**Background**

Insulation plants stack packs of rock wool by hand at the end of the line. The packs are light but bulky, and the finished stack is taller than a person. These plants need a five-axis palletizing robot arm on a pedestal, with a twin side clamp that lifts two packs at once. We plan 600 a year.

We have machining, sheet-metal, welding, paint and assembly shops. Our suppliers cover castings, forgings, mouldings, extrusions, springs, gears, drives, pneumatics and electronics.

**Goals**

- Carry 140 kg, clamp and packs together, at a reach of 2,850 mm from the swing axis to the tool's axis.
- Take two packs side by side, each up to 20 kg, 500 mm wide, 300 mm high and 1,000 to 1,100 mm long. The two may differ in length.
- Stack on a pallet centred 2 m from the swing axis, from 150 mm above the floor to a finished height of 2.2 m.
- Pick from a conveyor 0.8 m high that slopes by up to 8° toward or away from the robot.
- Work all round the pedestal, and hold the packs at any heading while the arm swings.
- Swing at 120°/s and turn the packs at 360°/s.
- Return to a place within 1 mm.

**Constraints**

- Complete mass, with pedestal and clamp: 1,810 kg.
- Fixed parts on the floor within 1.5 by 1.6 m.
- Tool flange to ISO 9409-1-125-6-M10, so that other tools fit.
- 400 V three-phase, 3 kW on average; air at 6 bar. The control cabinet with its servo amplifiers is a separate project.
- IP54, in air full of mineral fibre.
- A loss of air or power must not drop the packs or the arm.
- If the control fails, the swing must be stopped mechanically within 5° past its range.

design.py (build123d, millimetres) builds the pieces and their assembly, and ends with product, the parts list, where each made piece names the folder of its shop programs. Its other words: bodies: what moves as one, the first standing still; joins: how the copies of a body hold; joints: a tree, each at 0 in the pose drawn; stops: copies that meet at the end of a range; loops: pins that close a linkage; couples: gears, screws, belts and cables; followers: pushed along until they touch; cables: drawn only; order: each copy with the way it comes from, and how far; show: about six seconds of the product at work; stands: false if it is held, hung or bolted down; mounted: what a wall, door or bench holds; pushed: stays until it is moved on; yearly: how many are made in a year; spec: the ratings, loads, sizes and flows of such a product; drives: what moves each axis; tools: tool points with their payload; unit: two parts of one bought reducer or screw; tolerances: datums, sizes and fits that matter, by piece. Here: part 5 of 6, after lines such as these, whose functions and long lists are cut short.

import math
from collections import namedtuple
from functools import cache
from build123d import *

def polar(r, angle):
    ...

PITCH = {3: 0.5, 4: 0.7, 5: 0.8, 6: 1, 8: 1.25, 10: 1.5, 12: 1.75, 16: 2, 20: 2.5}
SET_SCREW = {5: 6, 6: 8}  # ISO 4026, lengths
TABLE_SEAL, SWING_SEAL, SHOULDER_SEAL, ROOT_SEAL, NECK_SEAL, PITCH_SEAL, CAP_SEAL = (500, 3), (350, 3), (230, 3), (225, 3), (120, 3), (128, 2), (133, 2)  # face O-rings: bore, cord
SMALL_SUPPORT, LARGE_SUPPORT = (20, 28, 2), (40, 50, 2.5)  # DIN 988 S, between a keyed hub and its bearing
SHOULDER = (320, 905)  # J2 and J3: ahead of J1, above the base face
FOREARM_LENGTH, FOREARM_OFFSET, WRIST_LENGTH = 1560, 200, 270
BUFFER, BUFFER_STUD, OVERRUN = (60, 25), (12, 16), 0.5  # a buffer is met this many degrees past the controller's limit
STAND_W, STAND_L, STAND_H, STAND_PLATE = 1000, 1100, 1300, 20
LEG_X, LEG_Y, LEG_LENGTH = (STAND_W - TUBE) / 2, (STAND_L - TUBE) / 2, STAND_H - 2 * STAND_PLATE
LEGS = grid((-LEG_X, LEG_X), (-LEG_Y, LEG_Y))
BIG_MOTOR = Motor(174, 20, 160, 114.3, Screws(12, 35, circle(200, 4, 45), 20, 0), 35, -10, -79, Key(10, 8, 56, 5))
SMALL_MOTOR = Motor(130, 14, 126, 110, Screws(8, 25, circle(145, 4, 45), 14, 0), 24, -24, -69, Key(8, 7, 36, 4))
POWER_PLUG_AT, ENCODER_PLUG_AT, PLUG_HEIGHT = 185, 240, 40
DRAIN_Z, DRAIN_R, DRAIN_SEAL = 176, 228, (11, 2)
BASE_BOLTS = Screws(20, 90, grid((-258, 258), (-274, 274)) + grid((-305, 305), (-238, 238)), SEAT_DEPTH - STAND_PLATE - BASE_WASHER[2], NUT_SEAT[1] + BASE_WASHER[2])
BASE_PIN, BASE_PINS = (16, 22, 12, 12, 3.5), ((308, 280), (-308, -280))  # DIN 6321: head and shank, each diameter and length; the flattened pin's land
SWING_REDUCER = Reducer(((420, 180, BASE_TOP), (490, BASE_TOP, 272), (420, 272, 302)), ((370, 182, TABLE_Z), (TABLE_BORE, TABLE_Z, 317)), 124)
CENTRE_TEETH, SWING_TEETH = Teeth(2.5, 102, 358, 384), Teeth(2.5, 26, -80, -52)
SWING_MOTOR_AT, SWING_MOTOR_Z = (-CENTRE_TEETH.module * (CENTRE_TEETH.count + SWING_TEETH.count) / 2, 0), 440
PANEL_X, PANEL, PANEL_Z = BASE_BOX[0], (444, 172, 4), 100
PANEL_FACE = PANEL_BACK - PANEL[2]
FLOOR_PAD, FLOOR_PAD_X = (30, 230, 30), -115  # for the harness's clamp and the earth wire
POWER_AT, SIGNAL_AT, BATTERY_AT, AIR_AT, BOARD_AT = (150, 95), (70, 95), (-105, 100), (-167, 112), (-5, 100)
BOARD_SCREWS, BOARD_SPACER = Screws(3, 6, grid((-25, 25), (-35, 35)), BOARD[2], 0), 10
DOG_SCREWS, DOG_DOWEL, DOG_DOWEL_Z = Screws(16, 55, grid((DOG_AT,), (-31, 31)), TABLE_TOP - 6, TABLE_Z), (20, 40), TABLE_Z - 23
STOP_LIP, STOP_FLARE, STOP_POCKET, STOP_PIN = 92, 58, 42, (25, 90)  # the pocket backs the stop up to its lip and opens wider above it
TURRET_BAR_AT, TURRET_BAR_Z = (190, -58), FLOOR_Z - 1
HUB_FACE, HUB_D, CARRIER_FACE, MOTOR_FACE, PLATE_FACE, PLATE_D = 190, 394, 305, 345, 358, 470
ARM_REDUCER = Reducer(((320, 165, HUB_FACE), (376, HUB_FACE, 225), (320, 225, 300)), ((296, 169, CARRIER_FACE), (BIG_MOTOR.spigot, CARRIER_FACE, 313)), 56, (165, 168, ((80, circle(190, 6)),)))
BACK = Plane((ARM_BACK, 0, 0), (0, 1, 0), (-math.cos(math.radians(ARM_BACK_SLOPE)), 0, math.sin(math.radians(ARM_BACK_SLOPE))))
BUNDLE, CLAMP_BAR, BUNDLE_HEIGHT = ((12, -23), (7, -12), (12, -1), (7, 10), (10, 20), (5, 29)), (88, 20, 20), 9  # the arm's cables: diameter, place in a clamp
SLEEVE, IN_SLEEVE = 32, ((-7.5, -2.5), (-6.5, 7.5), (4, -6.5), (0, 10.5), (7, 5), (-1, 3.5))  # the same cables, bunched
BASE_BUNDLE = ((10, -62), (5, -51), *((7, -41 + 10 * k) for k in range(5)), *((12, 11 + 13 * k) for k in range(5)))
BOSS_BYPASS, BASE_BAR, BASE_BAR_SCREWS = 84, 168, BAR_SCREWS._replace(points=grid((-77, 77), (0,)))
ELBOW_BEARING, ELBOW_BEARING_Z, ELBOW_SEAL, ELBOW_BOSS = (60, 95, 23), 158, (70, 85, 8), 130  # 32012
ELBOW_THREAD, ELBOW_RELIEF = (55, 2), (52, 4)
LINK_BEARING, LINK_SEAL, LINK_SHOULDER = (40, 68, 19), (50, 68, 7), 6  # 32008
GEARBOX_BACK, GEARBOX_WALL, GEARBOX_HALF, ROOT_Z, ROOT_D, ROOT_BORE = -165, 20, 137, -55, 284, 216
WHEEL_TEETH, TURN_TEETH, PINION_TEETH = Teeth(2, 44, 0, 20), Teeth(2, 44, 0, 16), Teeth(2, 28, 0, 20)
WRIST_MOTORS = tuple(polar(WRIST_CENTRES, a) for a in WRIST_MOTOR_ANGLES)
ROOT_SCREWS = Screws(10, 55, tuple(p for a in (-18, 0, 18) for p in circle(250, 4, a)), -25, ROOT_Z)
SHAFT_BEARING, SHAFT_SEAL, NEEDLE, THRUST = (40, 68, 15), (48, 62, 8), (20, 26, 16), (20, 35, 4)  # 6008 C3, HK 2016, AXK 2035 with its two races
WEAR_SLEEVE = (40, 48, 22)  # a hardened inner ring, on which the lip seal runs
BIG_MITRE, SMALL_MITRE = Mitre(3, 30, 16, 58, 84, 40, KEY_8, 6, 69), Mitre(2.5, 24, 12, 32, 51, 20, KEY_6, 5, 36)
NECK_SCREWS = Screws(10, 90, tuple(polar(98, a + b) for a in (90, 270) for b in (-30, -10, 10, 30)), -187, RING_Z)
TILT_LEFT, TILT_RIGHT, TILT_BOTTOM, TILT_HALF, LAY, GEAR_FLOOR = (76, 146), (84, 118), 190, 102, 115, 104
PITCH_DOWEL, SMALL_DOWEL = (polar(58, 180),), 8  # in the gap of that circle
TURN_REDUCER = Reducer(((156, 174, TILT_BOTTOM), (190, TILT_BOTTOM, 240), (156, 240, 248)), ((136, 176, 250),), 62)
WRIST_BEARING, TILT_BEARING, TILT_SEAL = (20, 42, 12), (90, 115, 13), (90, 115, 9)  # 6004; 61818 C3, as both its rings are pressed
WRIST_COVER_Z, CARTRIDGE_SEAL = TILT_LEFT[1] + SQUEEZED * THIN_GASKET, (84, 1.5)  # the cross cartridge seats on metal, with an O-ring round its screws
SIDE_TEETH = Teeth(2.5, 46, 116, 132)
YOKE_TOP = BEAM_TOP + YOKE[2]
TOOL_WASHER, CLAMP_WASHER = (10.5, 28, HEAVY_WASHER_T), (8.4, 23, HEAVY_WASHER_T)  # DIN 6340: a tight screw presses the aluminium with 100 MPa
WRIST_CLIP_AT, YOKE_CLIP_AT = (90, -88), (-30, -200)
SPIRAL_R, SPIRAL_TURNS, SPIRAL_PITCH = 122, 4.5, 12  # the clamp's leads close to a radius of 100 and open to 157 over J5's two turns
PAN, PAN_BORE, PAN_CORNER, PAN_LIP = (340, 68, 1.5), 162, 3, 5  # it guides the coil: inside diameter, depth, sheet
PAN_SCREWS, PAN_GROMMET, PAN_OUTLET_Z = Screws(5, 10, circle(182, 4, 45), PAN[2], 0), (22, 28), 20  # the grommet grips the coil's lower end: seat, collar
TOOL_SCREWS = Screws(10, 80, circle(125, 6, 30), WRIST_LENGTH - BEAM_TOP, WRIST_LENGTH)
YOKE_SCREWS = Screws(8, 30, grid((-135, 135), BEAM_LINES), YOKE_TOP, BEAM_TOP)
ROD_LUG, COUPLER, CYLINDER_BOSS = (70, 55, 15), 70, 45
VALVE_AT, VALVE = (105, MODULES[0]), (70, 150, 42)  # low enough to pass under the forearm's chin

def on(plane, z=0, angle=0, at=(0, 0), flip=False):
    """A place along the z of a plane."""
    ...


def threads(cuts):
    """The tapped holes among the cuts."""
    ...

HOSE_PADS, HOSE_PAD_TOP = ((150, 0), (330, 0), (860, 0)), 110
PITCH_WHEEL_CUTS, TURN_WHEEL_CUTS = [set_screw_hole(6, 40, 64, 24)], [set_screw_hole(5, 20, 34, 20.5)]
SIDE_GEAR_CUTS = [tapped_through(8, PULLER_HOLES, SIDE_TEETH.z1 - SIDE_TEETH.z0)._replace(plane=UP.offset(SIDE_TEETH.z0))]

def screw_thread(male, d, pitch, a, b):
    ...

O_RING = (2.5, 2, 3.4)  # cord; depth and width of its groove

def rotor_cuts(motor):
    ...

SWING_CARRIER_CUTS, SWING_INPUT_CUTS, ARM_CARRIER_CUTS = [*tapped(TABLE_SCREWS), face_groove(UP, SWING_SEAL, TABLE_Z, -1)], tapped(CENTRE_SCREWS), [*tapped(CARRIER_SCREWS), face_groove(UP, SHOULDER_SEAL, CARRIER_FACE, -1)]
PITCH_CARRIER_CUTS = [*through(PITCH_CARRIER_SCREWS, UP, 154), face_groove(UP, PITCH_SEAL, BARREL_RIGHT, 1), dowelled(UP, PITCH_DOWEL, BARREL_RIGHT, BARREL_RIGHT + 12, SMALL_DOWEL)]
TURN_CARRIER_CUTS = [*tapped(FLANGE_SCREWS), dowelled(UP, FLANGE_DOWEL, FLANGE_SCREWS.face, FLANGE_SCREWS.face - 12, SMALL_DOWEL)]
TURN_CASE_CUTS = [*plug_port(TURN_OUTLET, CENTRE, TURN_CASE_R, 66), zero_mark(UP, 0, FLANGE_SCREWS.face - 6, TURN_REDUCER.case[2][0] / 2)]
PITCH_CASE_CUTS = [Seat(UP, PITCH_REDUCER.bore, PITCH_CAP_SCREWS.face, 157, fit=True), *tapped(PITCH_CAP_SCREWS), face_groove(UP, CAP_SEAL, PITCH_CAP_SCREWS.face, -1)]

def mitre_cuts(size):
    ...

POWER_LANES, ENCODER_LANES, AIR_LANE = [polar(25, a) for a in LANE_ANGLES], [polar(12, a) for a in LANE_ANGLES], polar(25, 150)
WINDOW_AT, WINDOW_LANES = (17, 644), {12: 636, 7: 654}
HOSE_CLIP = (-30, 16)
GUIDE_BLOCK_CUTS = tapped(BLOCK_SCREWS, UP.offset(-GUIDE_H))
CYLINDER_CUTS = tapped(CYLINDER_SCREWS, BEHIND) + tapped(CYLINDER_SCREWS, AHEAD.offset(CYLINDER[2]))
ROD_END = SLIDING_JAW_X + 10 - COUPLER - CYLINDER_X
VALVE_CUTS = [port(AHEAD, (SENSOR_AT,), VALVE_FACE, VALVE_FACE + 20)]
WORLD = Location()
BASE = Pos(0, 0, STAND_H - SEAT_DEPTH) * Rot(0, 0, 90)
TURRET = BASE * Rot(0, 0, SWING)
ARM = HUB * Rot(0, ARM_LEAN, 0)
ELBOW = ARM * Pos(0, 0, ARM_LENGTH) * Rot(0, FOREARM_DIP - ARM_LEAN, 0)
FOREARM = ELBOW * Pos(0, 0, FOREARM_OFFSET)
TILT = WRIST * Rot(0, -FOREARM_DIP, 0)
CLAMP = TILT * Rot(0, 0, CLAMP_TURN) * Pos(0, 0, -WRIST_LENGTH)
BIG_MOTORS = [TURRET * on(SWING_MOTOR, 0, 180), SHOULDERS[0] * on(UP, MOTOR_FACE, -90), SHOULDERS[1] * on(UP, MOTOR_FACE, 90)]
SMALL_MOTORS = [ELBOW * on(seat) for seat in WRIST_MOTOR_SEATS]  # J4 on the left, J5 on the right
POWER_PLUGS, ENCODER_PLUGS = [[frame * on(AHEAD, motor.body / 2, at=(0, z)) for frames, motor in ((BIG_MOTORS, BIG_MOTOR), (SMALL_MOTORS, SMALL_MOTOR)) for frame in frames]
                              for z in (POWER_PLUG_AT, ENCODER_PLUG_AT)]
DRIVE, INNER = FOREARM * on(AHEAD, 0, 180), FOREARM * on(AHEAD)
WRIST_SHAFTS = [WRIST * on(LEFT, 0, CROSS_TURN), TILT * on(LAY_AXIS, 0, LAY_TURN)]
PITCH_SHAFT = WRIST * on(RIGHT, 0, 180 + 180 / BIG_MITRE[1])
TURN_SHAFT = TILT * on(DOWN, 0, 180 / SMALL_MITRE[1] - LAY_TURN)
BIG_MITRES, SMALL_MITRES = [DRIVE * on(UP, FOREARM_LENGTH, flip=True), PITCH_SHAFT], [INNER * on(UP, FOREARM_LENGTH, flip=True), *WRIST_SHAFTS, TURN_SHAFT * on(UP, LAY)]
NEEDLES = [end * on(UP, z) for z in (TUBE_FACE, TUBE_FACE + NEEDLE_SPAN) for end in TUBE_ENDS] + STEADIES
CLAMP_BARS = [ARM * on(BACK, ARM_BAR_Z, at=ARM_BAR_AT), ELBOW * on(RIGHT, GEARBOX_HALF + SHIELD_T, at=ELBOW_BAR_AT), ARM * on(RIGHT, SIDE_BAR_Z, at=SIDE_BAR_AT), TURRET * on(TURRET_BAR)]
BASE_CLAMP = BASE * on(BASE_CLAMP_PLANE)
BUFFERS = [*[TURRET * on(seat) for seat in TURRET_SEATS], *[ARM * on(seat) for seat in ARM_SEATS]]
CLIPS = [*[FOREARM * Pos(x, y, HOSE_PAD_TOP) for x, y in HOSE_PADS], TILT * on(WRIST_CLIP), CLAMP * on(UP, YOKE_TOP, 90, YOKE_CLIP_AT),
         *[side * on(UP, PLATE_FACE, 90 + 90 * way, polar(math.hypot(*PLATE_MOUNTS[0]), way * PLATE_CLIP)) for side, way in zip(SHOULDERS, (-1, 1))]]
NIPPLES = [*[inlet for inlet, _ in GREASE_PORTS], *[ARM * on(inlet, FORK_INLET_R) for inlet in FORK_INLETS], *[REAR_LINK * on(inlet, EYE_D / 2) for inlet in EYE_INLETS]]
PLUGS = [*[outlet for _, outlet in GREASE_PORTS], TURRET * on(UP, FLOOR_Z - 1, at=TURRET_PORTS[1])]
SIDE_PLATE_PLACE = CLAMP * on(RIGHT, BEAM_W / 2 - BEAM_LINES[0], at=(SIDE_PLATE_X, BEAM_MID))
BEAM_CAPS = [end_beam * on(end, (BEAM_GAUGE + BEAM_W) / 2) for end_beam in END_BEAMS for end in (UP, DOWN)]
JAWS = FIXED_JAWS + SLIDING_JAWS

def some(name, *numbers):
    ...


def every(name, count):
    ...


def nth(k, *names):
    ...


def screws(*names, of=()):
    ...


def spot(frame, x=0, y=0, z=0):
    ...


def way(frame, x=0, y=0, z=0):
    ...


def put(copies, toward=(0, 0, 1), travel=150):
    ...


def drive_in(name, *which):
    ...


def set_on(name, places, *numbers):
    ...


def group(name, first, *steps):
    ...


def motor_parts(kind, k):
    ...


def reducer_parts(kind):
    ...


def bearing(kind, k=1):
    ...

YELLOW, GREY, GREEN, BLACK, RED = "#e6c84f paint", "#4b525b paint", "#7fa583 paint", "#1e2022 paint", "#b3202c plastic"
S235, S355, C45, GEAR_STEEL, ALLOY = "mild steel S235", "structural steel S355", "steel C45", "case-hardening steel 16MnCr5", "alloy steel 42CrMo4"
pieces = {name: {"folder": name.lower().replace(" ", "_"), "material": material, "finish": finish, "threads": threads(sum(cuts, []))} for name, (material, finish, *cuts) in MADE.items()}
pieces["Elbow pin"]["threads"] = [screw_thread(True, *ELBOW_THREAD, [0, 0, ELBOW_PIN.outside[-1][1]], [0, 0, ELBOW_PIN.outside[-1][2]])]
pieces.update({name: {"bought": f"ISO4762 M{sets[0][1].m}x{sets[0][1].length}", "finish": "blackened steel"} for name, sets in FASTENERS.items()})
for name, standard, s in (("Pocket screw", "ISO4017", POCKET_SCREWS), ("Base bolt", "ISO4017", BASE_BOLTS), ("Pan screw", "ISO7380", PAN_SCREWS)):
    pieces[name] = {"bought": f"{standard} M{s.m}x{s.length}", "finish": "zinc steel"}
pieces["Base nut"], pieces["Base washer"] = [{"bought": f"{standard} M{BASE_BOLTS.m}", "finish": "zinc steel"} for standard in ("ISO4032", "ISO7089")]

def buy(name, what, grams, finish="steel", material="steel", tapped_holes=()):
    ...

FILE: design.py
for kind, motor, what, grams in (
        ("Main", BIG_MOTOR, "AC servo motor 400 V 4.5 kW, 30 N m, 3000 rpm, with thermal protector, 90 V brake and absolute encoder", (6500, 12000, 6500, 4000, 400, 350)),
        ("Wrist", SMALL_MOTOR, "AC servo motor 400 V 2.5 kW, 8 N m, 4000 rpm, with thermal protector, 90 V brake and absolute encoder", (2400, 4200, 2200, 1800, 400, 200))):
    socket = lambda d, z: [screw_thread(True, d, 1, [motor.body / 2, 0, z], [motor.body / 2 + 14, 0, z])]
    buy(f"{kind} motor case", what, grams[0], BLACK, "aluminium", socket(28, POWER_PLUG_AT))
    buy(f"{kind} motor stator", what, grams[1], "copper")
    buy(f"{kind} motor rotor", what, grams[2], tapped_holes=threads(rotor_cuts(motor)))
    buy(f"{kind} motor brake", what, grams[3], "zinc steel")
    buy(f"{kind} motor encoder", what, grams[4], "black plastic", "aluminium")
    buy(f"{kind} motor cap", what, grams[5], RED, "PBT-GF30", socket(16, ENCODER_PLUG_AT))
SWING_RATIO, ARM_RATIO, CRANK_RATIO, PITCH_RATIO, TURN_RATIO = 32.5, 156, 133, 113, 36
for kind, what, grams, carrier_cuts, input_cuts in (
        ("Swing", f"hollow two-stage cycloidal reducer {SWING_RATIO}:1, 4000 N m, with main bearings", (42000, 58000, 4000), SWING_CARRIER_CUTS, SWING_INPUT_CUTS),
        ("Arm", f"two-stage cycloidal reducer {ARM_RATIO}:1 at the case, 4900 N m, with main bearings and input gear", (21000, 42000, 1800), ARM_CARRIER_CUTS, []),
        ("Crank", f"two-stage cycloidal reducer {CRANK_RATIO}:1 at the case, 4900 N m, with main bearings and input gear", (21000, 42000, 1800), ARM_CARRIER_CUTS, []),
        ("Pitch", "two-stage cycloidal reducer 113:1, 800 N m, with main bearings", (4000, 5200, 900), PITCH_CARRIER_CUTS, []),
        ("Turn", "two-stage cycloidal reducer 36:1, 400 N m, with main bearings", (4500, 5000, 500), TURN_CARRIER_CUTS, [])):
    buy(f"{kind} reducer case", what, grams[0], "blackened steel")
    buy(f"{kind} reducer carrier", what, grams[1], tapped_holes=threads(carrier_cuts))
    buy(f"{kind} reducer input", what, grams[2], tapped_holes=threads(input_cuts))
pieces["Pitch reducer case"]["threads"], pieces["Turn reducer case"]["threads"] = threads(PITCH_CASE_CUTS), threads(TURN_CASE_CUTS)
for kind, number, grams in (("Centre", "61826 C3", 930), ("Crank", "6020-2RS", 1250), ("Shaft", "6008-2RS C3", 190), ("Tilt", "61818 C3", 280), ("Wrist", 6004, 70)):
    for part in ("inner", "outer"):
        buy(f"{kind} bearing {part}", f"deep groove ball bearing {number}", grams / 2)
for kind, number, grams in (("Elbow", 32012, 600), ("Link", 32008, 280)):
    for part, share in (("cone", 0.72), ("cup", 0.28)):
        buy(f"{kind} bearing {part}", f"tapered roller bearing {number}", round(grams * share))
for name, size, grams in (("Tube seal", (88, 110, 12), 70), ("Elbow seal", ELBOW_SEAL, 30), ("Link seal", LINK_SEAL, 20), ("Tilt seal", TILT_SEAL, 60), ("Shaft seal", SHAFT_SEAL, 18)):
    buy(name, "radial shaft lip seal {} x {} x {}".format(*size), grams, "black rubber", "rubber NBR")
for name, seat in (("Swing", SWING_REDUCER.case[0][0]), ("Arm", ARM_REDUCER.case[0][0]), ("Turn", TURN_REDUCER.case[0][0]), ("Main", BIG_MOTOR.spigot), ("Wrist", SMALL_MOTOR.spigot)):
    pieces[f"{name} O ring"] = {"bought": f"ORING {seat - 2 * O_RING[1]:g}x{O_RING[0]}", "material": "rubber NBR"}
for name, seal in (("Table", TABLE_SEAL), ("Carrier", SWING_SEAL), ("Shoulder", SHOULDER_SEAL), ("Root", ROOT_SEAL), ("Neck", NECK_SEAL), ("Pitch", PITCH_SEAL), ("Cap", CAP_SEAL), ("Drain", DRAIN_SEAL), ("Cartridge", CARTRIDGE_SEAL)):
    pieces[f"{name} O ring"] = {"bought": "ORING {}x{}".format(*seal), "material": "rubber NBR"}
pieces["Earth nut"] = {"bought": "ISO7040 M6"}
for name, d, grams in (("Diamond dowel", 10, 10), ("Small dowel", SMALL_DOWEL, 6)):
    buy(name, f"hardened diamond locating pin {d} x 20, shank p6, head f7", grams)
pieces["Flange washer"] = {"bought": "ISO7089 M10", "finish": "blackened steel"}
pieces["Small set screw"], pieces["Large set screw"] = [{"bought": f"ISO4026 M{m}x{length}"} for m, length in SET_SCREW.items()]
for name, size, grams in (("Small shim", "20 x 28", 2), ("Medium shim", "40 x 50", 6), ("Large shim", "60 x 75", 12)):
    buy(name, f"shim washers DIN 988 {size}, a pack of about 1 mm", grams)
for name, size, grams in (("Small support ring", SMALL_SUPPORT, 5), ("Large support ring", LARGE_SUPPORT, 14)):
    buy(name, "hardened and ground support washer DIN 988 S {} x {} x {}".format(*size), grams)
for name, size, grams in (("Tool washer", TOOL_WASHER, 16), ("Clamp washer", CLAMP_WASHER, 11)):
    buy(name, "heavy hardened washer DIN 6340 {} x {} x {}".format(*size), grams, "zinc steel")
buy("Wear sleeve", "inner ring IR {} x {} x {}, hardened to 60 HRC and plunge ground".format(*WEAR_SLEEVE), 92, material="bearing steel 100Cr6")
buy("Round base pin", f"hardened locating pin DIN 6321 B {BASE_PIN[0]}", 44)
buy("Flattened base pin", f"hardened locating pin DIN 6321 C {BASE_PIN[0]}", 33)
buy("Stop pin", "hardened dowel pin with a puller thread, ISO 8735 {} x {}".format(*STOP_PIN), 270)
buy("Dog dowel", "hardened dowel pin ISO 8734 {} x {}".format(*DOG_DOWEL), 98)
buy("Pan grommet", "slit round cable grommet with two holes", 5, "black rubber", "rubber NBR")
buy("Rod nut", "self-locking nut DIN 985 M16 x 1.5", 34, "zinc steel", tapped_holes=[screw_thread(False, 16, 1.5, [0, 0, 0], [0, 0, 16])])
buy("Union nut", "bulkhead nut M20 x 1", 9, "brass", "brass", [screw_thread(False, 20, 1, [0, 0, 0], [0, 0, 6])])
buy("Earth lug", "earth ring terminal M6, 6 mm2", 4, "zinc steel", "copper")
buy("Cable clamp", "two-piece cable clamp block for six cables", 30, "black plastic", "PP")
buy("Base clamp", "two-piece cable clamp block for twelve cables", 55, "black plastic", "PP")
buy("Tube bush", "push-in cable bush with a rounded mouth, for a 78 bore", 35, "black plastic", "PA6")
buy("Toothed washer", "serrated contact washer DIN 6798 A 6.4", 0.3, "zinc steel")
buy("Circlip", "circlip DIN 471 20 x 1.2", 2, "blackened steel")
buy("Pin plug", "push-in cover plug for a 20 bore", 3, "#9a958f plastic", "PA6")
buy("Buffer", "polyurethane stop buffer 60 x 25, 95 Shore A, with an M12 stud", 170, "#c9b45a plastic", "rubber", [screw_thread(True, BUFFER_STUD[0], PITCH[BUFFER_STUD[0]], [0, 0, 0], [0, 0, -BUFFER_STUD[1]])])
buy("Tube grommet", "slit cable grommet with twelve holes", 120, "black rubber", "rubber NBR")
buy("Window grommet", "slit cable grommet block with two holes", 110, "black rubber", "rubber NBR")
buy("Anchor bolt", "bonded floor anchor M20 with nut and washer", 340, "zinc steel")
buy("Panel socket", "bulkhead connector socket with gasket and cable grip frame, size 16 B, keyed, 500 V 40 A", 300, "#8d9196 paint", "aluminium")
buy("Power hood", "connector plug with latched hood, size 16 B, motor power and brakes, 500 V 40 A", 450, "#c3c7cc paint", "aluminium")
buy("Signal hood", "connector plug with latched hood, size 16 B, encoders and signals", 450, "#33383d paint", "aluminium")
buy("Battery box", "battery holder with four alkaline D cells, 6 V", 700, "black plastic", "ABS")
buy("Air union", "bulkhead push-in air union, 10 mm", 60, "brass", "brass", [screw_thread(True, 20, 1, [0, 0, 0], [0, 0, -24])])
buy("Board spacer", "hexagon spacer M3 x 10, male and female", 2, "brass", "brass", [screw_thread(True, 3, 0.5, [0, 0, 0], [0, 0, -PANEL[2]]), screw_thread(False, 3, 0.5, [0, 0, BOARD_SPACER], [0, 0, 3])])
buy("Zone switch", "side-looking photoelectric sensor 24 V, background suppression at 100 mm", 250, "#2b3a3a plastic", "PBT-GF30")
buy("Power plug", "round keyed motor plug M28, 630 V 40 A, with brake pins", 120, "zinc steel", "zinc", [screw_thread(False, 28, 1, [0, 0, 0], [0, 0, 15])])
buy("Encoder plug", "round keyed encoder plug M16, 10 pins", 40, "black plastic", "zinc", [screw_thread(False, 16, 1, [0, 0, 0], [0, 0, 15])])
buy("Elbow locknut", "self-locking bearing locknut KMK 11, M55 x 2", 190, tapped_holes=[screw_thread(False, *ELBOW_THREAD, [0, 0, 0], [0, 0, 13])])
buy("Needle bearing", "drawn cup needle bearing HK 2016-2RS", 16)
buy("Thrust bearing", "needle thrust bearing AXK 2035 between two hardened races AS 2035", 15)
buy("Large key", "parallel key DIN 6885 A 8 x 7 x 22", 9)
buy("Small key", "parallel key DIN 6885 A 6 x 6 x 20", 5)
# The spur gears run at 10 to 15 m/s, so their flanks are ground after hardening. The shop has no gear grinder and buys them, like the mitre gears.
for name, teeth, form, grams, cuts in (
        ("Centre gear", CENTRE_TEETH, "the hollow wheel of the swing drive's input set", 10000, []), ("Swing pinion", SWING_TEETH, "the pinion of the swing drive's input set", 980, []),
        ("Wrist pinion", PINION_TEETH, "bore 24 with keyway", 460, []), ("Pitch wheel", WHEEL_TEETH, "bore 40 with keyway and set screw", 880, PITCH_WHEEL_CUTS),
        ("Turn wheel", TURN_TEETH, "bore 20 with keyway and set screw", 750, TURN_WHEEL_CUTS), ("Side gear", SIDE_TEETH, "bore 20 with keyway and puller holes", 1290, SIDE_GEAR_CUTS)):
    buy(name, f"case-hardened spur gear with ground flanks, bore and seats, ISO 1328 grade 5, module {teeth.module}, {teeth.count} teeth, {form}", grams, material=GEAR_STEEL, tapped_holes=threads(cuts))
buy("Large mitre gear", "hardened and ground Zerol mitre bevel gear, module 3, 30 teeth", 850, tapped_holes=threads(mitre_cuts(BIG_MITRE)))
buy("Small mitre gear", "hardened and ground Zerol mitre bevel gear, module 2.5, 24 teeth", 240, tapped_holes=threads(mitre_cuts(SMALL_MITRE)))
buy("Grease nipple", "grease nipple DIN 71412 M10", 9, "zinc steel", tapped_holes=[screw_thread(True, 10, 1.5, [0, 0, 0], [0, 0, -7])])
buy("Drain plug", "screw plug M10 with sealing ring", 8, "zinc steel", tapped_holes=[screw_thread(True, 10, 1.5, [0, 0, 0], [0, 0, -7])])
buy("Beam cap", "push-in end cap for a 50 x 100 profile", 16, "#b9bdc2 plastic", "PA6")
buy("Hose clip", "padded hose clip, 25 mm", 40, YELLOW)
for name, m in (("Large slot nut", 8), ("Small slot nut", 5)):
    buy(name, f"sliding nut for a 10 mm slot, M{m}", 22, "zinc steel", tapped_holes=[screw_thread(False, m, PITCH[m], [0, 0, -0.6], [0, 0, -10.8])])
buy("Guide rail", "profile rail linear guide, size 20, 460 long", 1020)
buy("Guide block", "profile rail linear guide, size 20, 460 long", 300, tapped_holes=threads(GUIDE_BLOCK_CUTS))
buy("Cylinder barrel", "pneumatic cylinder ISO 15552, 63 x 250, double acting, with flow controls and position sensor", 2600, "aluminium", "aluminium", threads(CYLINDER_CUTS))
buy("Cylinder rod", "pneumatic cylinder ISO 15552, 63 x 250, double acting, with flow controls and position sensor", 1100, "chrome", tapped_holes=[screw_thread(True, 16, 1.5, [ROD_END - 8, 0, 0], [ROD_END + 24, 0, 0])])
buy("Rod coupler", "self-aligning rod coupler M16 x 1.5 with jam nut", 600, "zinc steel", tapped_holes=[screw_thread(False, 16, 1.5, [0, 0, 0], [0, 0, 28]), screw_thread(True, 16, 1.5, [0, 0, COUPLER], [0, 0, COUPLER + 34])])
buy("Reed switch", "pneumatic cylinder ISO 15552, 63 x 250, double acting, with flow controls and position sensor", 4, "black plastic", "PA6")
buy("Air valve", "5/2 bistable solenoid air valve 24 V 2 W on its manifold, with non-return valve, silencers and terminal box", 900, "aluminium", "aluminium", threads(VALVE_CUTS))
buy("Pressure switch", "air pressure sensor 24 V, 10 bar", 80, "black plastic", "brass", [screw_thread(True, 10, 1.5, [0, 0, 0], [0, 0, -8])])


def jaw_pieces(k):
    return [f"Jaw plate-{k}" if k < 3 else f"Face plate-{k - 2}", f"Jaw lip-{k}"] + some("Jaw rib", *range(4 * k - 3, 4 * k + 1))

ROOT_WASHERS = every("Flange washer", len(ROOT_SCREWS.points))
NECK_WASHERS = every("Flange washer", len(ROOT_SCREWS.points + NECK_SCREWS.points))[len(ROOT_WASHERS):]
TOOL_WASHERS, YOKE_WASHERS = every("Tool washer", len(TOOL_SCREWS.points)), every("Clamp washer", len(YOKE_SCREWS.points))
*JAW_WASHERS, KEEPER_WASHER = every("Clamp washer", len(screws("Yoke screw", "Jaw screw", "Keeper screw")))[len(YOKE_WASHERS):]
BOLT_WASHERS = every("Base washer", len(BASE_BOLTS.points))
NUT_WASHERS = every("Base washer", 2 * len(BOLT_WASHERS))[len(BOLT_WASHERS):]
bodies = {
    "pedestal": ["Top plate-1"],
    "turret": [*nth(1, "Turret", "Swing table", "Swing reducer carrier", "Swing dog", "Dog dowel", "Centre bearing outer", "Cable tube", "Tube bush", "Motor guard"), "Diamond dowel-5", *every("Main O ring", 3),
               *nth(1, "Arm reducer carrier", "Crank reducer carrier"), *some("Buffer", 1, 2, 3), "Drain plug-8", "Cable clamp-4", *screws("Cable clamp screw", of=[4]), *some("Hose clip", 6, 7), *some("Clip screw", 6, 7),
               *nth(1, "Carrier O ring", "Table O ring", "Tube grommet"), *every("Shoulder O ring", 2), *every("Window grommet", 2),
               *[copy for name in ("Tube seal", "Pocket plate", "Fork pocket", "Shoulder plate") for copy in every(name, 2)],
               *[copy for k in (1, 2, 3) for copy in motor_parts("Main", k) + nth(k, "Power plug", "Encoder plug", "Grease nipple")], *some("Drain plug", 2, 3),
               *screws("Table screw", "Turret screw", "Cable tube screw", "Dog screw", "Pocket screw", "Shoulder screw", "Carrier screw", "Main motor screw", "Motor guard screw")],
    "swing stop": ["Swing stop-1"],
    "centre gear": [*nth(1, "Centre gear", "Swing reducer input", "Centre bearing inner"), *screws("Centre gear screw")],
    "J1 rotor": nth(1, "Main motor rotor", "Swing pinion", "Large end washer", "End screw"),
    "J2 rotor": ["Main motor rotor-2", "Arm reducer input-1"],
    "J3 rotor": ["Main motor rotor-3", "Crank reducer input-1"],
    "lower arm": [*nth(1, "Lower arm", "Arm reducer case", "Arm O ring", "Arm cover", "Crank bearing inner"), *screws("Arm case screw", of=[1]), *screws("Arm cover screw", "Elbow cap screw"),
                  *[copy for k in (1, 2) for copy in nth(k, "Elbow bearing cup", "Elbow seal", "Elbow gasket", "Elbow cap")], *some("Cable clamp", 1, 3), *screws("Cable clamp screw", of=[1, 3]),
                  *some("Buffer", 4, 5), *some("Grease nipple", 8, 9)],
    "crank": [*nth(1, "Crank", "Crank bearing outer", "Link pin", "Link spacer", "Pin cap", "Crank reducer case"), "Arm O ring-2", *some("Link bearing cone", 1, 2), *some("Medium shim", 1, 2),
              *screws("Arm case screw", of=[2]), *screws("Link pin screw", "Pin cap screw", of=[1])],
    "rear link": ["Rear link-1", *every("Link bearing cup", 4), *every("Link seal", 4), *some("Grease nipple", 10, 11)],
    "forearm": [*nth(1, "Elbow housing", "Cable shield", "Forearm", "Elbow pin", "Elbow locknut", "Wrist ring", "Nose retainer", "Wrist housing", "Pitch reducer carrier", "Cross cartridge",
                     "Tilt bearing inner", "Side retainer"), *nth(2, "Link pin", "Link spacer", "Pin cap"), *some("Link bearing cone", 3, 4), *some("Diamond dowel", 1, 2, 6), *every("Hose clip", 3), *every("Clip screw", 3),
                "Pin plug-1", "Grease nipple-6", *every("Shaft seal", 2), "Small dowel-1", *ROOT_WASHERS, *NECK_WASHERS,
                *nth(1, "Root O ring", "Neck O ring", "Pitch O ring", "Cartridge O ring"), *some("Medium shim", 3, 4), *every("Large shim", 2), "Cable clamp-2", *screws("Cable clamp screw", of=[2]),
                *[copy for k in (1, 2) for copy in motor_parts("Wrist", k) + nth(k, "Elbow spacer", "Elbow bearing cone", "Wrist O ring", "Shaft bearing outer", "Wrist bearing outer")
                  + nth(k + 3, "Power plug", "Encoder plug")], *nth(4, "Grease nipple", "Drain plug"), *screws("Link pin screw", "Pin cap screw", of=[2]),
                *screws("Wrist motor screw", "Forearm screw", "Shield screw", "Nose screw", "Neck screw", "Pitch carrier screw", "Cartridge screw")],
    "J4 rotor": [*nth(1, "Wrist motor rotor", "Wrist pinion", "Small end washer"), "End screw-2"],
    "J5 rotor": [*nth(2, "Wrist motor rotor", "Wrist pinion", "Small end washer"), "End screw-3"],
    "drive tube": [*nth(1, "Drive tube", "Pitch wheel", "Large support ring", "Large mitre gear"), *[copy for k in (1, 2) for copy in nth(k, "Tube end", "Wear sleeve", "Shaft bearing inner", "Shaft steady", "Large key")],
                   *every("Needle bearing", len(NEEDLES)), "Medium shim-5", *some("Large set screw", 1, 3)],
    "inner shaft": [*nth(1, "Inner shaft", "Turn wheel", "Small mitre gear", "Small shim"), *some("Small set screw", 1, 5), *some("Small key", 1, 2), *every("Thrust bearing", 2), "Small shim-5", "Circlip-1"],
    "pitch input": ["Pitch reducer input-1", "Large mitre gear-2", "Large set screw-2", "Medium shim-6", "Large key-3"],
    "cross shaft": [*nth(1, "Wrist shaft", "Side gear"), *nth(2, "Small mitre gear", "Small shim", "Small set screw"), "Small end washer-3", "End screw-4", *some("Small key", 3, 4), *some("Wrist bearing inner", 1, 2), *some("Small support ring", 1, 2)],
    "lay shaft": [*nth(2, "Wrist shaft", "Side gear"), *nth(3, "Small mitre gear", "Small shim", "Small set screw"), "Small end washer-4", "End screw-5", *some("Small key", 5, 6), *some("Wrist bearing inner", 3, 4), *some("Small support ring", 3, 4)],
    "turn input": ["Turn reducer input-1", "Small key-7", *nth(4, "Small mitre gear", "Small shim", "Small set screw")],
    "wrist": [*nth(1, "Tilt body", "Pitch reducer case", "Pitch cap", "Tilt bearing outer", "Tilt seal", "Wrist cover", "Turn reducer case", "Turn O ring"), "Side retainer-2",
              *nth(1, "Cap O ring", "Cover gasket", "Lay cartridge"), *nth(4, "Hose clip", "Clip screw"), "Grease nipple-7", *some("Drain plug", 6, 7),
              *some("Wrist bearing outer", 3, 4), *nth(5, "Grease nipple", "Drain plug"), *screws("Pitch case screw", "Pitch cap screw", "Lay screw", "Wrist cover screw", "Turn case screw")],
    "clamp": [*nth(1, "Tool flange", "Turn reducer carrier", "Tool adapter", "Yoke plate", "Air valve", "Pressure switch", "Side plate"), *nth(5, "Hose clip", "Clip screw"), "Small dowel-2", *jaw_pieces(1), *jaw_pieces(2),
              *[copy for name in ("Long beam", "End beam", "Guide rail", "Cylinder bracket") for copy in every(name, 4)], *every("Large slot nut", 28), *every("Small slot nut", 32), *every("Rib flange", 8), *every("Beam cap", 8),
              *[copy for name in ("Jaw head", "Cylinder barrel", "Reed switch") for copy in every(name, 2)], *some("Diamond dowel", 3, 4), *some("Jaw pad", 3, 4), "Hose pan-1", "Pan grommet-1", *TOOL_WASHERS, *YOKE_WASHERS, *JAW_WASHERS,
              *screws("Flange screw", "Tool screw", "Yoke screw", "End beam screw", "Jaw screw", "Guide screw", "Cylinder screw", "Ear screw", "Valve screw", "Side plate screw", "Pan screw")],
    **{f"jaw {k}": [*nth(k, "Carriage plate", "Jaw pad", "Rod lug", "Cylinder rod", "Rod coupler", "Rod nut"), *jaw_pieces(k + 2), *some("Guide block", *range(4 * k - 3, 4 * k + 1)),
                    *screws("Block screw", of=range(4 * k - 3, 4 * k + 1))] for k in (1, 2)},
}

JAW_TOPS = ["Jaw head-1", "Jaw head-2", "Carriage plate-1", "Carriage plate-2"]
welds = [  # MIG welds; the drive tube's seats are ground in line afterwards
    *[(f"Leg-{k + 1}", other) for k in range(4) for other in (
        "Top plate-1", f"Foot plate-{k + 1}", *some("Long rail", k // 2 + 1, k // 2 + 3), *some("Short rail", k % 2 + 1, k % 2 + 3),
        *some("Gusset", 2 * k + 1, 2 * k + 2), *some("Foot rib", *range(4 * k + 1, 4 * k + 5)))],
    *[(f"Foot plate-{k // 4 + 1}", f"Foot rib-{k + 1}") for k in range(16)], *[("Top plate-1", rail) for rail in some("Long rail", 3, 4) + some("Short rail", 3, 4)],
    *[pair for k in range(4) for pair in ((f"Gusset-{2 * k + 1}", f"Short rail-{k % 2 + 3}"), (f"Gusset-{2 * k + 2}", f"Long rail-{k // 2 + 3}"))],
    *[pair for k in (1, 2) for pair in (nth(k, "Pocket plate", "Fork pocket"), ("Drive tube-1", f"Tube end-{k}"), nth(k, "Carriage plate", "Rod lug"))],
    *[(jaw_pieces(k)[0], other) for k, top in enumerate(JAW_TOPS, 1) for other in (top, *jaw_pieces(k)[1:])],
    *[(top, rib) for k, top in enumerate(JAW_TOPS, 1) for rib in jaw_pieces(k)[2:]],
    *[nth(k, "Jaw rib", "Rib flange") for k in range(1, 9)],
]
pressed = [
    ("Centre bearing inner-1", "Centre gear-1"), ("Tube seal-1", "Swing reducer carrier-1"), ("Tube seal-2", "Turret-1"),
    ("Crank bearing inner-1", "Lower arm-1"), ("Shaft bearing outer-2", "Wrist ring-1"), ("Shaft seal-1", "Forearm-1"), ("Shaft seal-2", "Wrist ring-1"),
    ("Tilt bearing inner-1", "Cross cartridge-1"), ("Tilt bearing outer-1", "Tilt body-1"), ("Tilt seal-1", "Tilt body-1"),
    *[(copy, "Rear link-1") for copy in every("Link bearing cup", 4) + every("Link seal", 4)], *[(copy, "Lower arm-1") for copy in every("Elbow bearing cup", 2) + every("Elbow seal", 2)],
    *[pair for k in (1, 2) for pair in (nth(k, "Shaft bearing inner", "Tube end"), nth(k, "Wear sleeve", "Tube end"), (f"Window grommet-{k}", "Turret-1"))],
    *zip(every("Needle bearing", len(NEEDLES)), 2 * every("Tube end", 2) + every("Shaft steady", 2)),
    *[(f"Wrist bearing inner-{k + 1}", f"Wrist shaft-{k // 2 + 1}") for k in range(4)],
    *[nth(k, "Side gear", "Wrist shaft") for k in (1, 2)], ("Pitch wheel-1", "Tube end-1"), ("Tube grommet-1", "Cable tube-1"), ("Tube bush-1", "Cable tube-1"), ("Pin plug-1", "Pin cap-2"),
    *zip(every("Diamond dowel", 6), ("Forearm-1", "Wrist ring-1", "Tool flange-1", "Tool adapter-1", "Swing table-1", "Elbow housing-1")),
    ("Round base pin-1", "Top plate-1"), ("Flattened base pin-1", "Top plate-1"), ("Dog dowel-1", "Swing dog-1"), ("Pan grommet-1", "Hose pan-1"),
    *[(f"Beam cap-{k + 1}", f"End beam-{k // 2 + 1}") for k in range(8)],
    *zip(every("Small dowel", 2), ("Wrist housing-1", "Tool flange-1")), ("Stop pin-1", "Base-1"),
]
glued = [pair for k in (1, 2) for pair in (nth(k, "Jaw pad", "Face plate"), (f"Jaw pad-{k + 2}", f"Jaw plate-{k}"), (f"Shaft steady-{k}", "Drive tube-1"))]  # contact adhesive; retaining compound

LEFTWARD, RIGHTWARD, UPWARD, DOWNWARD = way(TURRET, y=1), way(TURRET, y=-1), (0, 0, 1), (0, 0, -1)
FORWARD, BACKWARD, SIDES = way(FOREARM, x=1), way(FOREARM, x=-1), (RIGHTWARD, LEFTWARD)
OUT_OF_PANEL, ALONG_CLAMP, BACK_ALONG_CLAMP = way(BASE, x=-1), way(CLAMP, x=1), way(CLAMP, x=-1)
UNDER_THE_TOP = [[0, 0, -380], [0, -STAND_L, 0]]  # between the pedestal's upper and lower rails


def motor_group(axis, kind, k, frame, *gearing):
    """A motor with its O-ring and, if it has one, its pinion, washer and screw."""
    return group(f"{axis} motor", motor_parts(kind, k) + [f"{kind} motor rotor-{k}"], *[put(copy, way(frame, z=-1), 110) for copy in (f"{kind} O ring-{k}", *gearing)])


def fit_mitre(size, k):
    """A mitre gear goes on from its apex, and then its set screw."""
    gear = {"Small": SMALL_MITRES, "Large": BIG_MITRES}[size][k - 1]
    return [put(f"{size} mitre gear-{k}", way(gear, z=-1)), put(f"{size} set screw-{k}", way(gear, y=1), 30)]


def jaw_group(k):
    plate_, lip, *ribs = jaw_pieces(k) + some("Rib flange", *range(4 * k - 3, 4 * k + 1)) * (k < 3)
    return group(f"jaw weldment {k}", JAW_TOPS[k - 1], put(plate_, DOWNWARD), *[put(rib, way(JAWS[k - 1], x=1)) for rib in ribs], put(lip, DOWNWARD), *[put(f"Rod lug-{k - 2}")] * (k > 2))


order = [
    {"put": every("Foot plate", 4)}, put(every("Leg", 4)), put(every("Foot rib", 16), travel=200),
    *[put(some(rail, k, k + 1), travel=800) for k in (1, 3) for rail in ("Long rail", "Short rail")], *[put(f"Gusset-{2 * k + j + 1}", toward) for k, (x, y) in enumerate(LEGS) for j, toward in enumerate(((0, y / LEG_Y, 0), (x / LEG_X, 0, 0)))], put("Top plate-1"), put(every("Anchor bolt", 16)),
    put(["Round base pin-1", "Flattened base pin-1"]), put("Base-1"), *[{"put": copies, "path": UNDER_THE_TOP} for copies in (BOLT_WASHERS, screws("Base bolt"))], put(NUT_WASHERS), put(every("Base nut", len(NUT_WASHERS))),
    put("Swing stop-1", travel=200), put("Stop pin-1", OUT_OF_PANEL, 240), put(KEEPER_WASHER, OUT_OF_PANEL, 200), put("Keeper screw-1", OUT_OF_PANEL, 200),
    put("Base clamp-1", travel=200), *drive_in("Cable clamp screw", 5),
    put(some("Toothed washer", 2, 3, 4), travel=200), put(some("Earth lug", 2, 3, 4), travel=200), *drive_in("Bond screw"), put("Drain plug-1", way(BASE, y=1), 80),
    group("swing reducer", reducer_parts("Swing"), put(["Swing O ring-1", "Drain O ring-1", "Tube seal-1"], DOWNWARD), put("Carrier O ring-1")), put("@swing reducer"), *drive_in("Swing case screw"),
    put("Zone switch-1"), *drive_in("Switch screw"), put("Switch guard-1"), *drive_in("Guard screw"),
    group("dog", "Swing dog-1", put("Dog dowel-1")), group("table", "Swing table-1", put(["Diamond dowel-5", "Table O ring-1"]), put("@dog", DOWNWARD), *drive_in("Dog screw")), put("@table"), *drive_in("Table screw"),
    put("Centre gear-1"), *drive_in("Centre gear screw"), put(bearing("Centre")),
    group("turret", "Turret-1", put("Tube seal-2", DOWNWARD)), put("@turret"), *drive_in("Turret screw"),
    group("cable tube", "Cable tube-1", put("Tube bush-1", DOWNWARD)), put("@cable tube", travel=320), *drive_in("Cable tube screw"),
    motor_group("J1", "Main", 1, BIG_MOTORS[0], *nth(1, "Swing pinion", "Large end washer", "End screw")), put("@J1 motor"), *drive_in("Main motor screw", 1),
    put(["Grease nipple-1", "Drain plug-8"]), put("Motor guard-1"), *drive_in("Motor guard screw"), put("Cable clamp-4"), *drive_in("Cable clamp screw", 4), *set_on("Buffer", BUFFERS, 1, 2, 3),
    group("lower arm", "Lower arm-1", *[put(f"{name}-{k}", side) for k, side in enumerate(SIDES, 1) for name in ("Elbow seal", "Elbow bearing cup")],
          *set_on("Buffer", BUFFERS, 4, 5), put(bearing("Crank"), LEFTWARD), put("Crank-1", LEFTWARD, 250)), put("@lower arm", travel=500),
    *[step for k, side in enumerate(SIDES, 1) for step in (
        group(f"J{k + 1} reducer", reducer_parts(("Arm", "Crank")[k - 1]), put(f"Arm O ring-{k}", SIDES[2 - k]), put(f"Shoulder O ring-{k}", side)), put(f"@J{k + 1} reducer", side, 200), *drive_in("Arm case screw", k),
        put(f"Shoulder plate-{k}", side), *drive_in("Shoulder screw", k), *drive_in("Carrier screw", k), put(nth(k + 1, "Grease nipple", "Drain plug"), side),
        motor_group(f"J{k + 1}", "Main", k + 1, BIG_MOTORS[k]), put(f"@J{k + 1} motor", side), *drive_in("Main motor screw", k + 1),
        group(f"fork pocket {k}", f"Pocket plate-{k}", put(f"Fork pocket-{k}", side)), put(f"@fork pocket {k}", side), *drive_in("Pocket screw", k))],
    put("Elbow housing-1", travel=300), *[put(f"{name}-{k}", side) for k, side in enumerate(SIDES, 1) for name in ("Elbow spacer", "Large shim", "Elbow bearing cone")],
    put("Elbow pin-1", RIGHTWARD, 420), put("Elbow locknut-1", LEFTWARD), *[put(f"{name}-{k}", side) for k, side in enumerate(SIDES, 1) for name in ("Elbow gasket", "Elbow cap")], *drive_in("Elbow cap screw"),
    group("rear link", "Rear link-1", put(some("Link bearing cup", 1, 4) + some("Link bearing cone", 1, 4), LEFTWARD),
          put(some("Medium shim", 1, 4), RIGHTWARD), put(every("Link spacer", 2), RIGHTWARD), put(some("Medium shim", 2, 3), RIGHTWARD),
          put(some("Link bearing cup", 2, 3) + some("Link bearing cone", 2, 3), RIGHTWARD), put(some("Link seal", 1, 4), LEFTWARD), put(some("Link seal", 2, 3), RIGHTWARD)),
    put("@rear link", BACKWARD, 350), put("Link pin-1", LEFTWARD, 145), put("Link pin-2", RIGHTWARD), *drive_in("Link pin screw"),
    put("Pin cap-1", RIGHTWARD, 60), put("Pin cap-2", LEFTWARD, 60), *drive_in("Pin cap screw"), put("Pin plug-1", LEFTWARD, 60),
    *[group(f"steady {k}", f"Shaft steady-{k}", put(f"Needle bearing-{k + 4}", BACKWARD)) for k in (1, 2)],
    group("inner shaft", "Inner shaft-1", put("Thrust bearing-2", FORWARD), put("Small shim-1", FORWARD), put("Small key-2", LEFTWARD, 20), *fit_mitre("Small", 1)),
    group("drive tube", "Drive tube-1", put("@steady 1", BACKWARD, 600), put("@steady 2", FORWARD, 600), put("Tube end-1", BACKWARD), put("Tube end-2", FORWARD),
          put("Needle bearing-3", BACKWARD), put("Needle bearing-4", FORWARD), put("Needle bearing-1", BACKWARD), put("Needle bearing-2", FORWARD), put("Wear sleeve-1", BACKWARD), put("Wear sleeve-2", FORWARD)),
    group("forearm", "Forearm-1", put("Shaft seal-1", BACKWARD), put("@drive tube", FORWARD, 1500), put(bearing("Shaft", 1), BACKWARD), put("Diamond dowel-1", FORWARD),
          put("Wrist ring-1", FORWARD, 250), put(["Diamond dowel-2", "Shaft seal-2"], FORWARD),
          put(bearing("Shaft", 2), FORWARD), put("Medium shim-5", FORWARD), put("Large support ring-1", BACKWARD), put(every("Large key", 2), RIGHTWARD, 20), put("Nose retainer-1", FORWARD), *drive_in("Nose screw"),
          put("Pitch wheel-1", BACKWARD), put("Large set screw-3", way(DRIVE, y=1), 30), *fit_mitre("Large", 1), put("@inner shaft", FORWARD, 1750), put("Thrust bearing-1", BACKWARD),
          put("Small key-1", LEFTWARD, 20), put("Turn wheel-1", BACKWARD), put("Small shim-5", BACKWARD), put("Circlip-1", BACKWARD, 20), put("Small set screw-5", way(INNER, y=1), 30),
          group("wrist housing", "Wrist housing-1", put("Neck O ring-1", BACKWARD)), put("@wrist housing", FORWARD, 250), put(NECK_WASHERS, FORWARD, 60), *drive_in("Neck screw")),
    put(["Diamond dowel-6", "Root O ring-1"], FORWARD), put("@forearm", FORWARD),
    *[{"put": [copy for copy, (y, _) in zip(copies, ROOT_SCREWS.points) if (y > 1) == left], "path": [[240 * v for v in FORWARD], [250 * v for v in side]]}
      for copies in (ROOT_WASHERS, screws("Forearm screw")) for left, side in enumerate(SIDES)],
    *[step for k in (1, 2) for step in (
        motor_group(f"J{k + 3}", "Wrist", k, SMALL_MOTORS[k - 1], *nth(k, "Wrist pinion", "Small end washer"), f"End screw-{k + 1}"), put(f"@J{k + 3} motor", BACKWARD), *drive_in("Wrist motor screw", k))],
    *[group(f"wrist shaft {k}", f"Wrist shaft-{k}", put(bearing("Wrist", 2 * k - 1), RIGHTWARD), put(bearing("Wrist", 2 * k), LEFTWARD), put(f"Small shim-{k + 1}", RIGHTWARD),
            *[put(copy, LEFTWARD) for copy in some("Small support ring", 2 * k - 1, 2 * k)], put(some("Small key", 2 * k + 1, 2 * k + 2), way(WRIST_SHAFTS[k - 1], x=1), 20)) for k in (1, 2)],
    group("lay cartridge", "Lay cartridge-1", put("@wrist shaft 2", LEFTWARD), *fit_mitre("Small", 3)),
    group("tilt body", "Tilt body-1", put("Tilt seal-1", LEFTWARD), put("@lay cartridge", LEFTWARD), put("Side retainer-2", LEFTWARD), *drive_in("Lay screw")),
    put("Cartridge O ring-1", LEFTWARD), put("@tilt body", DOWNWARD, 250),
    group("cartridge", "Cross cartridge-1", put(bearing("Tilt"), RIGHTWARD), put("@wrist shaft 1", LEFTWARD), *fit_mitre("Small", 2)),
    put("@cartridge", LEFTWARD), put("Side retainer-1", LEFTWARD), *drive_in("Cartridge screw"),
    group("pitch reducer", reducer_parts("Pitch"), put(["Medium shim-6", "Pitch O ring-1"], LEFTWARD),
          {"put": ["Large key-3"], "path": [[5 * v for v in way(PITCH_SHAFT, x=1)], [60 * v for v in LEFTWARD]]}, *fit_mitre("Large", 2), put("Cap O ring-1", RIGHTWARD)),
    put("Small dowel-1", RIGHTWARD), put("@pitch reducer", RIGHTWARD), *drive_in("Pitch carrier screw"), *drive_in("Pitch case screw"),
    put("Pitch cap-1", RIGHTWARD), *drive_in("Pitch cap screw"),
    put("Side gear-1", LEFTWARD), put("Side gear-2", LEFTWARD), put(some("Small end washer", 3, 4), LEFTWARD), *drive_in("End screw", 4, 5), put("Cover gasket-1", LEFTWARD), put("Wrist cover-1", LEFTWARD), *drive_in("Wrist cover screw"),
    group("turn reducer", reducer_parts("Turn"), put(["Turn O ring-1", "Small shim-4"]), put("Small key-7", way(TURN_SHAFT, x=1), 20), *fit_mitre("Small", 4)),
    put("@turn reducer", DOWNWARD), *drive_in("Turn case screw"),
    group("tool flange", "Tool flange-1", put("Small dowel-2")), put("@tool flange", DOWNWARD), *drive_in("Flange screw"), put("Diamond dowel-3", DOWNWARD),
    *set_on("Grease nipple", NIPPLES, *range(4, 12)), *set_on("Drain plug", PLUGS, 4, 5, 6, 7),
    put("Tube grommet-1", travel=60), *[put(f"Window grommet-{k}", side, 60) for k, side in enumerate(SIDES, 1)],
    *[put(nth(k, "Power plug", "Encoder plug"), way(plug, z=1), 40) for k, plug in enumerate(POWER_PLUGS, 1)],
    put("Cable shield-1", RIGHTWARD), *drive_in("Shield screw"), *set_on("Cable clamp", CLAMP_BARS, 1, 2, 3), *drive_in("Cable clamp screw", 1, 2, 3),
    *set_on("Hose clip", CLIPS, 1, 2, 3, 4, 6, 7), *drive_in("Clip screw", 1, 2, 3, 4, 6, 7), put("Arm cover-1", way(ARM * on(BACK), z=1), 60), *drive_in("Arm cover screw"),
    group("connector plate", "Connector plate-1", put([*every("Panel socket", 2), "Battery box-1", "Air union-1"], OUT_OF_PANEL), *drive_in("Socket screw"),
          *drive_in("Earth screw"), put(["Union nut-1", "Toothed washer-1"], way(BASE, x=1)), put("Earth lug-1", way(BASE, x=1)), put("Earth nut-1", way(BASE, x=1)),
          put(every("Board spacer", 4), way(BASE, x=1)), put("Battery board-1", way(BASE, x=1)), *drive_in("Board screw")),
    put("Panel gasket-1", OUT_OF_PANEL), put("@connector plate", OUT_OF_PANEL), *drive_in("Panel screw"), put(["Power hood-1", "Signal hood-1"], OUT_OF_PANEL),
    *[jaw_group(k) for k in (1, 2, 3, 4)],
    *[group(f"cylinder {k}", nth(k, "Cylinder barrel", "Cylinder rod", "Reed switch"), put(f"Cylinder bracket-{2 * k - 1}", BACK_ALONG_CLAMP), put(f"Cylinder bracket-{2 * k}", ALONG_CLAMP, 400),
            *drive_in("Cylinder screw", 2 * k - 1, 2 * k), put(f"Rod coupler-{k}", ALONG_CLAMP)) for k in (1, 2)],
    group("hose pan", "Hose pan-1", put("Pan grommet-1", way(CLAMP, y=-1), 30)),
    group("clamp", "Yoke plate-1", put(every("Long beam", 4), DOWNWARD), put(every("Large slot nut", 28), BACK_ALONG_CLAMP, 1100), put(every("Small slot nut", 32), ALONG_CLAMP, 500), put(YOKE_WASHERS), *drive_in("Yoke screw"),
          put(every("Guide rail", 4), DOWNWARD), *drive_in("Guide screw"), put(every("Guide block", 8), ALONG_CLAMP, 220),
          *[put(f"@{name} {k}", DOWNWARD) for name in ("cylinder", "jaw weldment") for k in (1, 2)], *drive_in("Ear screw"), put(JAW_WASHERS, DOWNWARD, 60), *drive_in("Jaw screw"),
          *[put(f"@jaw weldment {k}", ALONG_CLAMP, 250) for k in (3, 4)], *drive_in("Block screw"), put(every("Rod nut", 2), ALONG_CLAMP, 60),
          put(every("Jaw pad", 2), BACK_ALONG_CLAMP), put(some("Jaw pad", 3, 4), ALONG_CLAMP), put(some("End beam", 1, 2), ALONG_CLAMP), put(some("End beam", 3, 4), BACK_ALONG_CLAMP), *drive_in("End beam screw"), *set_on("Beam cap", BEAM_CAPS, *range(1, 9)),
          put("Air valve-1"), *drive_in("Valve screw"), put("Pressure switch-1", BACK_ALONG_CLAMP, 60), put("Hose clip-5"), *drive_in("Clip screw", 5),
          put("Side plate-1", way(SIDE_PLATE_PLACE, z=1)), *drive_in("Side plate screw"), put("@hose pan"), *drive_in("Pan screw")),
    put("Tool adapter-1", DOWNWARD), put("Diamond dowel-4", DOWNWARD), put("@clamp", DOWNWARD), put(TOOL_WASHERS, DOWNWARD), *drive_in("Tool screw"),
]

# Supplies, mostly from the controller's cabinet, which also holds the five servo amplifiers and the two-channel stop circuit that cuts them:
#   400 V three-phase from each amplifier, 40 A peak (J1 to J3) or 20 A (J4, J5), earth, and a 90 V 0.5 A brake output: power hood, a 12 mm cable to each motor's power plug.
#   Earth: power socket, a stud on the connector plate, a wire to the base and one on to the pedestal, all on serrated washers, and a core in each motor's cable. Fuses and overload trips are in the cabinet.
#   5 V 0.3 A and serial data for each encoder: signal hood, a 7 mm cable to each encoder plug.
#   6 V 2 mA encoder back-up: battery box, battery board, signal socket, and on in the encoder cables.
#   24 V 1 A inputs and outputs: signal hood, one cable to the zone switch, which sees the dog pass, and one along the arm to the valve, with leads on to the pressure switch and the cylinders' sensors.
#   Air at 6 bar: union, 10 mm hose along the arm to the valve, and a hose to each end of each cylinder.
def cable(d, *runs, finish="black rubber"):
    """Runs are (body, frame, points); the cable heads from each point's neighbour to the next."""
    points = [(body, Vector(spot(frame, *p))) for body, frame, *places in runs for p in places]
    legs = [(b - a).normalized() for (_, a), (_, b) in zip(points, points[1:])]
    return {"d": d, "finish": finish, "through": [[body, p, (a + b).normalized()] for (body, p), a, b in zip(points, legs[:1] + legs, legs + legs[-1:])]}


def in_sleeve(runs, across, outward, square=LEFTWARD):
    """A cable's way in a bunch: so far from its middle along the direction square to its loop, and so far across in the plane of the loop."""
    steps = [(body, p, heading, heading.cross(Vector(square)).normalized()) for body, p, heading in cable(SLEEVE, *runs)["through"]]
    return [(body, WORLD, tuple(p + normal.cross(heading) * across + normal * outward)) for body, p, heading, normal in steps]


def through_clamp(body, bar, lane, *stations):
    return (body, bar, *[(lane, y, BUNDLE_HEIGHT) for y in stations])


# A slack turn in the base gives the harness 1.1 m or more between the base's clamp and the grommet on the turret: J1 twists it by 165 degrees a metre at most
BASE_LOOP = [("pedestal", BASE, (46, -50, 46), (104, -54, 56), (146, -20, 56), (158, 46, 56), (100, 126, 60), (-6, 164, 84), (-132, 98, 90), (-152, 48, 86), (-134, 2, 86), (-98, -18, 90))]
RISE_R, RISE_TOP = 78, 180  # the bend up into the cable tube


def up_through_j1(panel_at, depth, k, lane):
    """From the back of the connector plate past the stop's boss, through hole k of the base's clamp, round the loop and up the cable tube; lane is the cable's place in the tube."""
    (y, z), (u, v), (d, slot) = panel_at, lane, BASE_BUNDLE[k]
    aside, low = slot + math.copysign(BOSS_BYPASS, slot), FLOOR_PAD[2] + BUNDLE_HEIGHT
    to_its_side = [(-420, y, z - 6), (-360, (y + aside) / 2, (z + low) / 2)] if y * slot > 0 else [(-440, y - 4, z - 3), (-392, 20, z / 2 + 26), (slot / 4 - 376, slot / 2 - 50, low + 8)]
    rise = [(-RISE_R + (RISE_R + u) * math.sin(a), v, RISE_TOP - (RISE_R + u) * math.cos(a)) for a in map(math.radians, (30, 60, 90))]
    return [("pedestal", BASE, (PANEL_FACE + depth, y, z), *to_its_side, (-306, aside, low), (-252, aside - math.copysign(8, slot), low)), through_clamp("pedestal", BASE_CLAMP, slot, 48, 12, -12, -92),
            *in_sleeve(BASE_LOOP, -u, -v, UPWARD), ("pedestal", TURRET, *rise, (u, v, 200)), ("turret", TURRET, (u, v, 380), (u, v, 420), (u, v, 452), (u, v, 475))]


def into(body, plug):
    return (body, plug, (0, 0, PLUG_HEIGHT + 25), (0, 0, PLUG_HEIGHT))


def to_swing_motor(plug, z, lift):
    """Round the outer edge of the motor guard, and out of the notch in a drip loop."""
    path = ((-22, 14, 522), (-14, 84, 532), (-16, 146, 530), (-50, 188, 526), (-106, 184, 522), (-180, 138, 510), (-270, 120, 500), (-342, 82, 530), (-368, 28, 582))
    return [("turret", TURRET, *[(x, y, height + lift) for x, y, height in path], (-342, 3, z - 7)), into("turret", plug)]


def to_shoulder_motor(plug, side, along, lift, d):
    x, y, z = spot(TURRET.inverse() * CLIPS[-1], 0, *HOSE_CLIP)
    path = ((0, 60, 580 + lift), *[(WINDOW_AT[0], out, WINDOW_LANES[d]) for out in (165, 200, 235, 265)], (30, 325, 670 + lift), (x - 70, y - 8, z - 42 + lift),
            *[(x + step, y, z - 4 + lift) for step in (-24, 0, 24)], (215, 400, 750 + lift), (280, along - 90, 712), (SHOULDER[0], along - 35, 712))
    return [("turret", TURRET, *[(x, side * y, z) for x, y, z in path]), into("turret", plug)]


# Two sleeved loops, each between two clamps: one winds onto the hub as J2 leans forward, to the right of the link's sweep; the other hangs outside the elbow's shield.
HUB_LOOP = [("turret", TURRET, *[(x, TURRET_BAR_AT[1], z) for x, z in ((275, 448), (420, 452), (535, 505), (530, 610), (400, 662), (260, 692), (150, 765), (100, 885))]),
            ("lower arm", ARM, (-216, TURRET_BAR_AT[1], 48), (-196, TURRET_BAR_AT[1], 100), (-166, -42, 143))]
ELBOW_LOOP = [("lower arm", ARM, (-10, -216, 885), (-62, -248, 926)), ("forearm", ELBOW, (-115, -254, -122), (-205, -228, -130), (-272, -184, -75), (-287, -163, 5))]


def up_the_arm(k):
    """Cable k of the bundle: round the hub, up inside the lower arm, out of its right flank and onto the elbow's shield."""
    (_, lane), (u, v) = BUNDLE[k], IN_SLEEVE[k]
    return [("turret", TURRET, (34, lane / 4 - 16, 530), (84, lane / 2 - 44, 524), (122, lane - 56, 456)), through_clamp("turret", CLAMP_BARS[3], lane, 30, 12, -12, -30), *in_sleeve(HUB_LOOP, u, v),
            through_clamp("lower arm", CLAMP_BARS[0], lane, 30, 12, -12, -30), ("lower arm", CLAMP_BARS[0], (lane, -78, -14), (lane, -140, -70)),
            ("lower arm", ARM, (0.7 * lane - 5, 0.7 * lane - 30, 520), (lane, -85, 650), (lane, -145, 700), (lane, -190, 740)), through_clamp("lower arm", CLAMP_BARS[2], lane, -30, -12, 12, 34),
            *in_sleeve(ELBOW_LOOP, v, -u), through_clamp("forearm", CLAMP_BARS[1], lane, -36, -14, 14, 40), ("forearm", ELBOW, (lane - 282, -160, 250))]


def to_wrist_motor(plug, y, along):
    return [("forearm", ELBOW, (-along + 75, (y - 160) / 2, 350), (-along + 20, y - 12, 352)), into("forearm", plug)]


def past_the_wrist(side=0):
    """Along the forearm, and in a loop under the wrist cover to the clip at the front of the wrist; the loop stays slack over all of J4's range."""
    y, top = HOSE_CLIP[0] + side, HOSE_PAD_TOP + HOSE_CLIP[1]
    loop = [("forearm", FOREARM, (925, -20, top), (995, 50, 98), (1055, 112, 14), (1130, 142, -103), (1230, 162, -186), (1365, 184, -238)),
            ("wrist", TILT, (-70, 200, -228), (26, 198, -214), (92, 166, -207))]
    return [("forearm", FOREARM, (-170, side - 120, 150), (-40, y - 15, 165), (90, y, top + 4), *[(x, y, top) for x, _ in HOSE_PADS]), *in_sleeve(loop, 0, -side, UPWARD),
            ("wrist", CLIPS[3], *[(x, HOSE_CLIP[0] - side, HOSE_CLIP[1]) for x in (-24, 0, 25)])]


def round_the_flange(side, steps=8, lead_down=0.75):
    """A self-coiling spiral that takes up J5's turns: down from the wrist's clip into the pan, and out through its wall to the clip on the yoke."""
    outlet = YOKE_TOP + PAN_OUTLET_Z
    top = outlet - WRIST_LENGTH + SPIRAL_PITCH * SPIRAL_TURNS
    height = lambda turn: top - SPIRAL_PITCH * turn - (top + TILT_BOTTOM + HOSE_CLIP[1]) * max(1 - turn / lead_down, 0)
    turns = [k / steps for k in range(round(steps * SPIRAL_TURNS) + 1)]
    return [*[("wrist" if turn < SPIRAL_TURNS / 2 else "clamp", TILT, (*polar(SPIRAL_R + side, -360 * turn), height(turn))) for turn in turns],
            ("clamp", CLAMP, (side + 6, 28 - PAN[0] / 2, outlet), *[(side, y, outlet) for y in (-PAN[0] / 2, YOKE_CLIP_AT[1], YOKE_CLIP_AT[1] - 12)])]


def from_valve(d, k, y, x, z, finish="black rubber"):
    """From the valve down between a module's beams, and up to the underside of its cylinder."""
    start = VALVE_AT[1] + 12 * k - 30
    return cable(d, ("clamp", CLAMP, (VALVE_AT[0] + VALVE[0] / 2 - 5, start, -12), (190, start, -10), *[(250, (start + y) / 2, -15)] * (y > 0), (265, y - 75, -50), (280, y - 80, -120), (285, y - 78, -235),
                     ((x + 285) / 2, y - 50, -310), (x + 14, y - 6, z - 60), (x, y, z - 20), (x, y, z)), finish=finish)


cables = []
for plugs, d, socket_at, along, lanes, shift in ((POWER_PLUGS, 12, POWER_AT, POWER_PLUG_AT, POWER_LANES, 0), (ENCODER_PLUGS, 7, SIGNAL_AT, ENCODER_PLUG_AT, ENCODER_LANES, 11)):
    in_base, in_arm = ([k for k, (size, _) in enumerate(bundle) if size == d] for bundle in (BASE_BUNDLE, BUNDLE))
    ends = [to_swing_motor(plugs[0], SWING_MOTOR_Z + along, shift), *[to_shoulder_motor(plugs[k], side, MOTOR_FACE + along, shift, d) for k, side in ((1, -1), (2, 1))],
            *[up_the_arm(hole) + to_wrist_motor(plugs[k], WRIST_MOTORS[k - 3][0], along - GEARBOX_BACK) for k, hole in zip((3, 4), in_arm[::-1])]]
    cables += [cable(d, *up_through_j1((socket_at[0], socket_at[1] + 14 * k - 28), 16, in_base[k], lane), *end) for k, (lane, end) in enumerate(zip(lanes, ends))]
EARTH_WIRE, LUG_END = "#7fb52a plastic", ((-20, 0, 4), (-36, 0, 6))
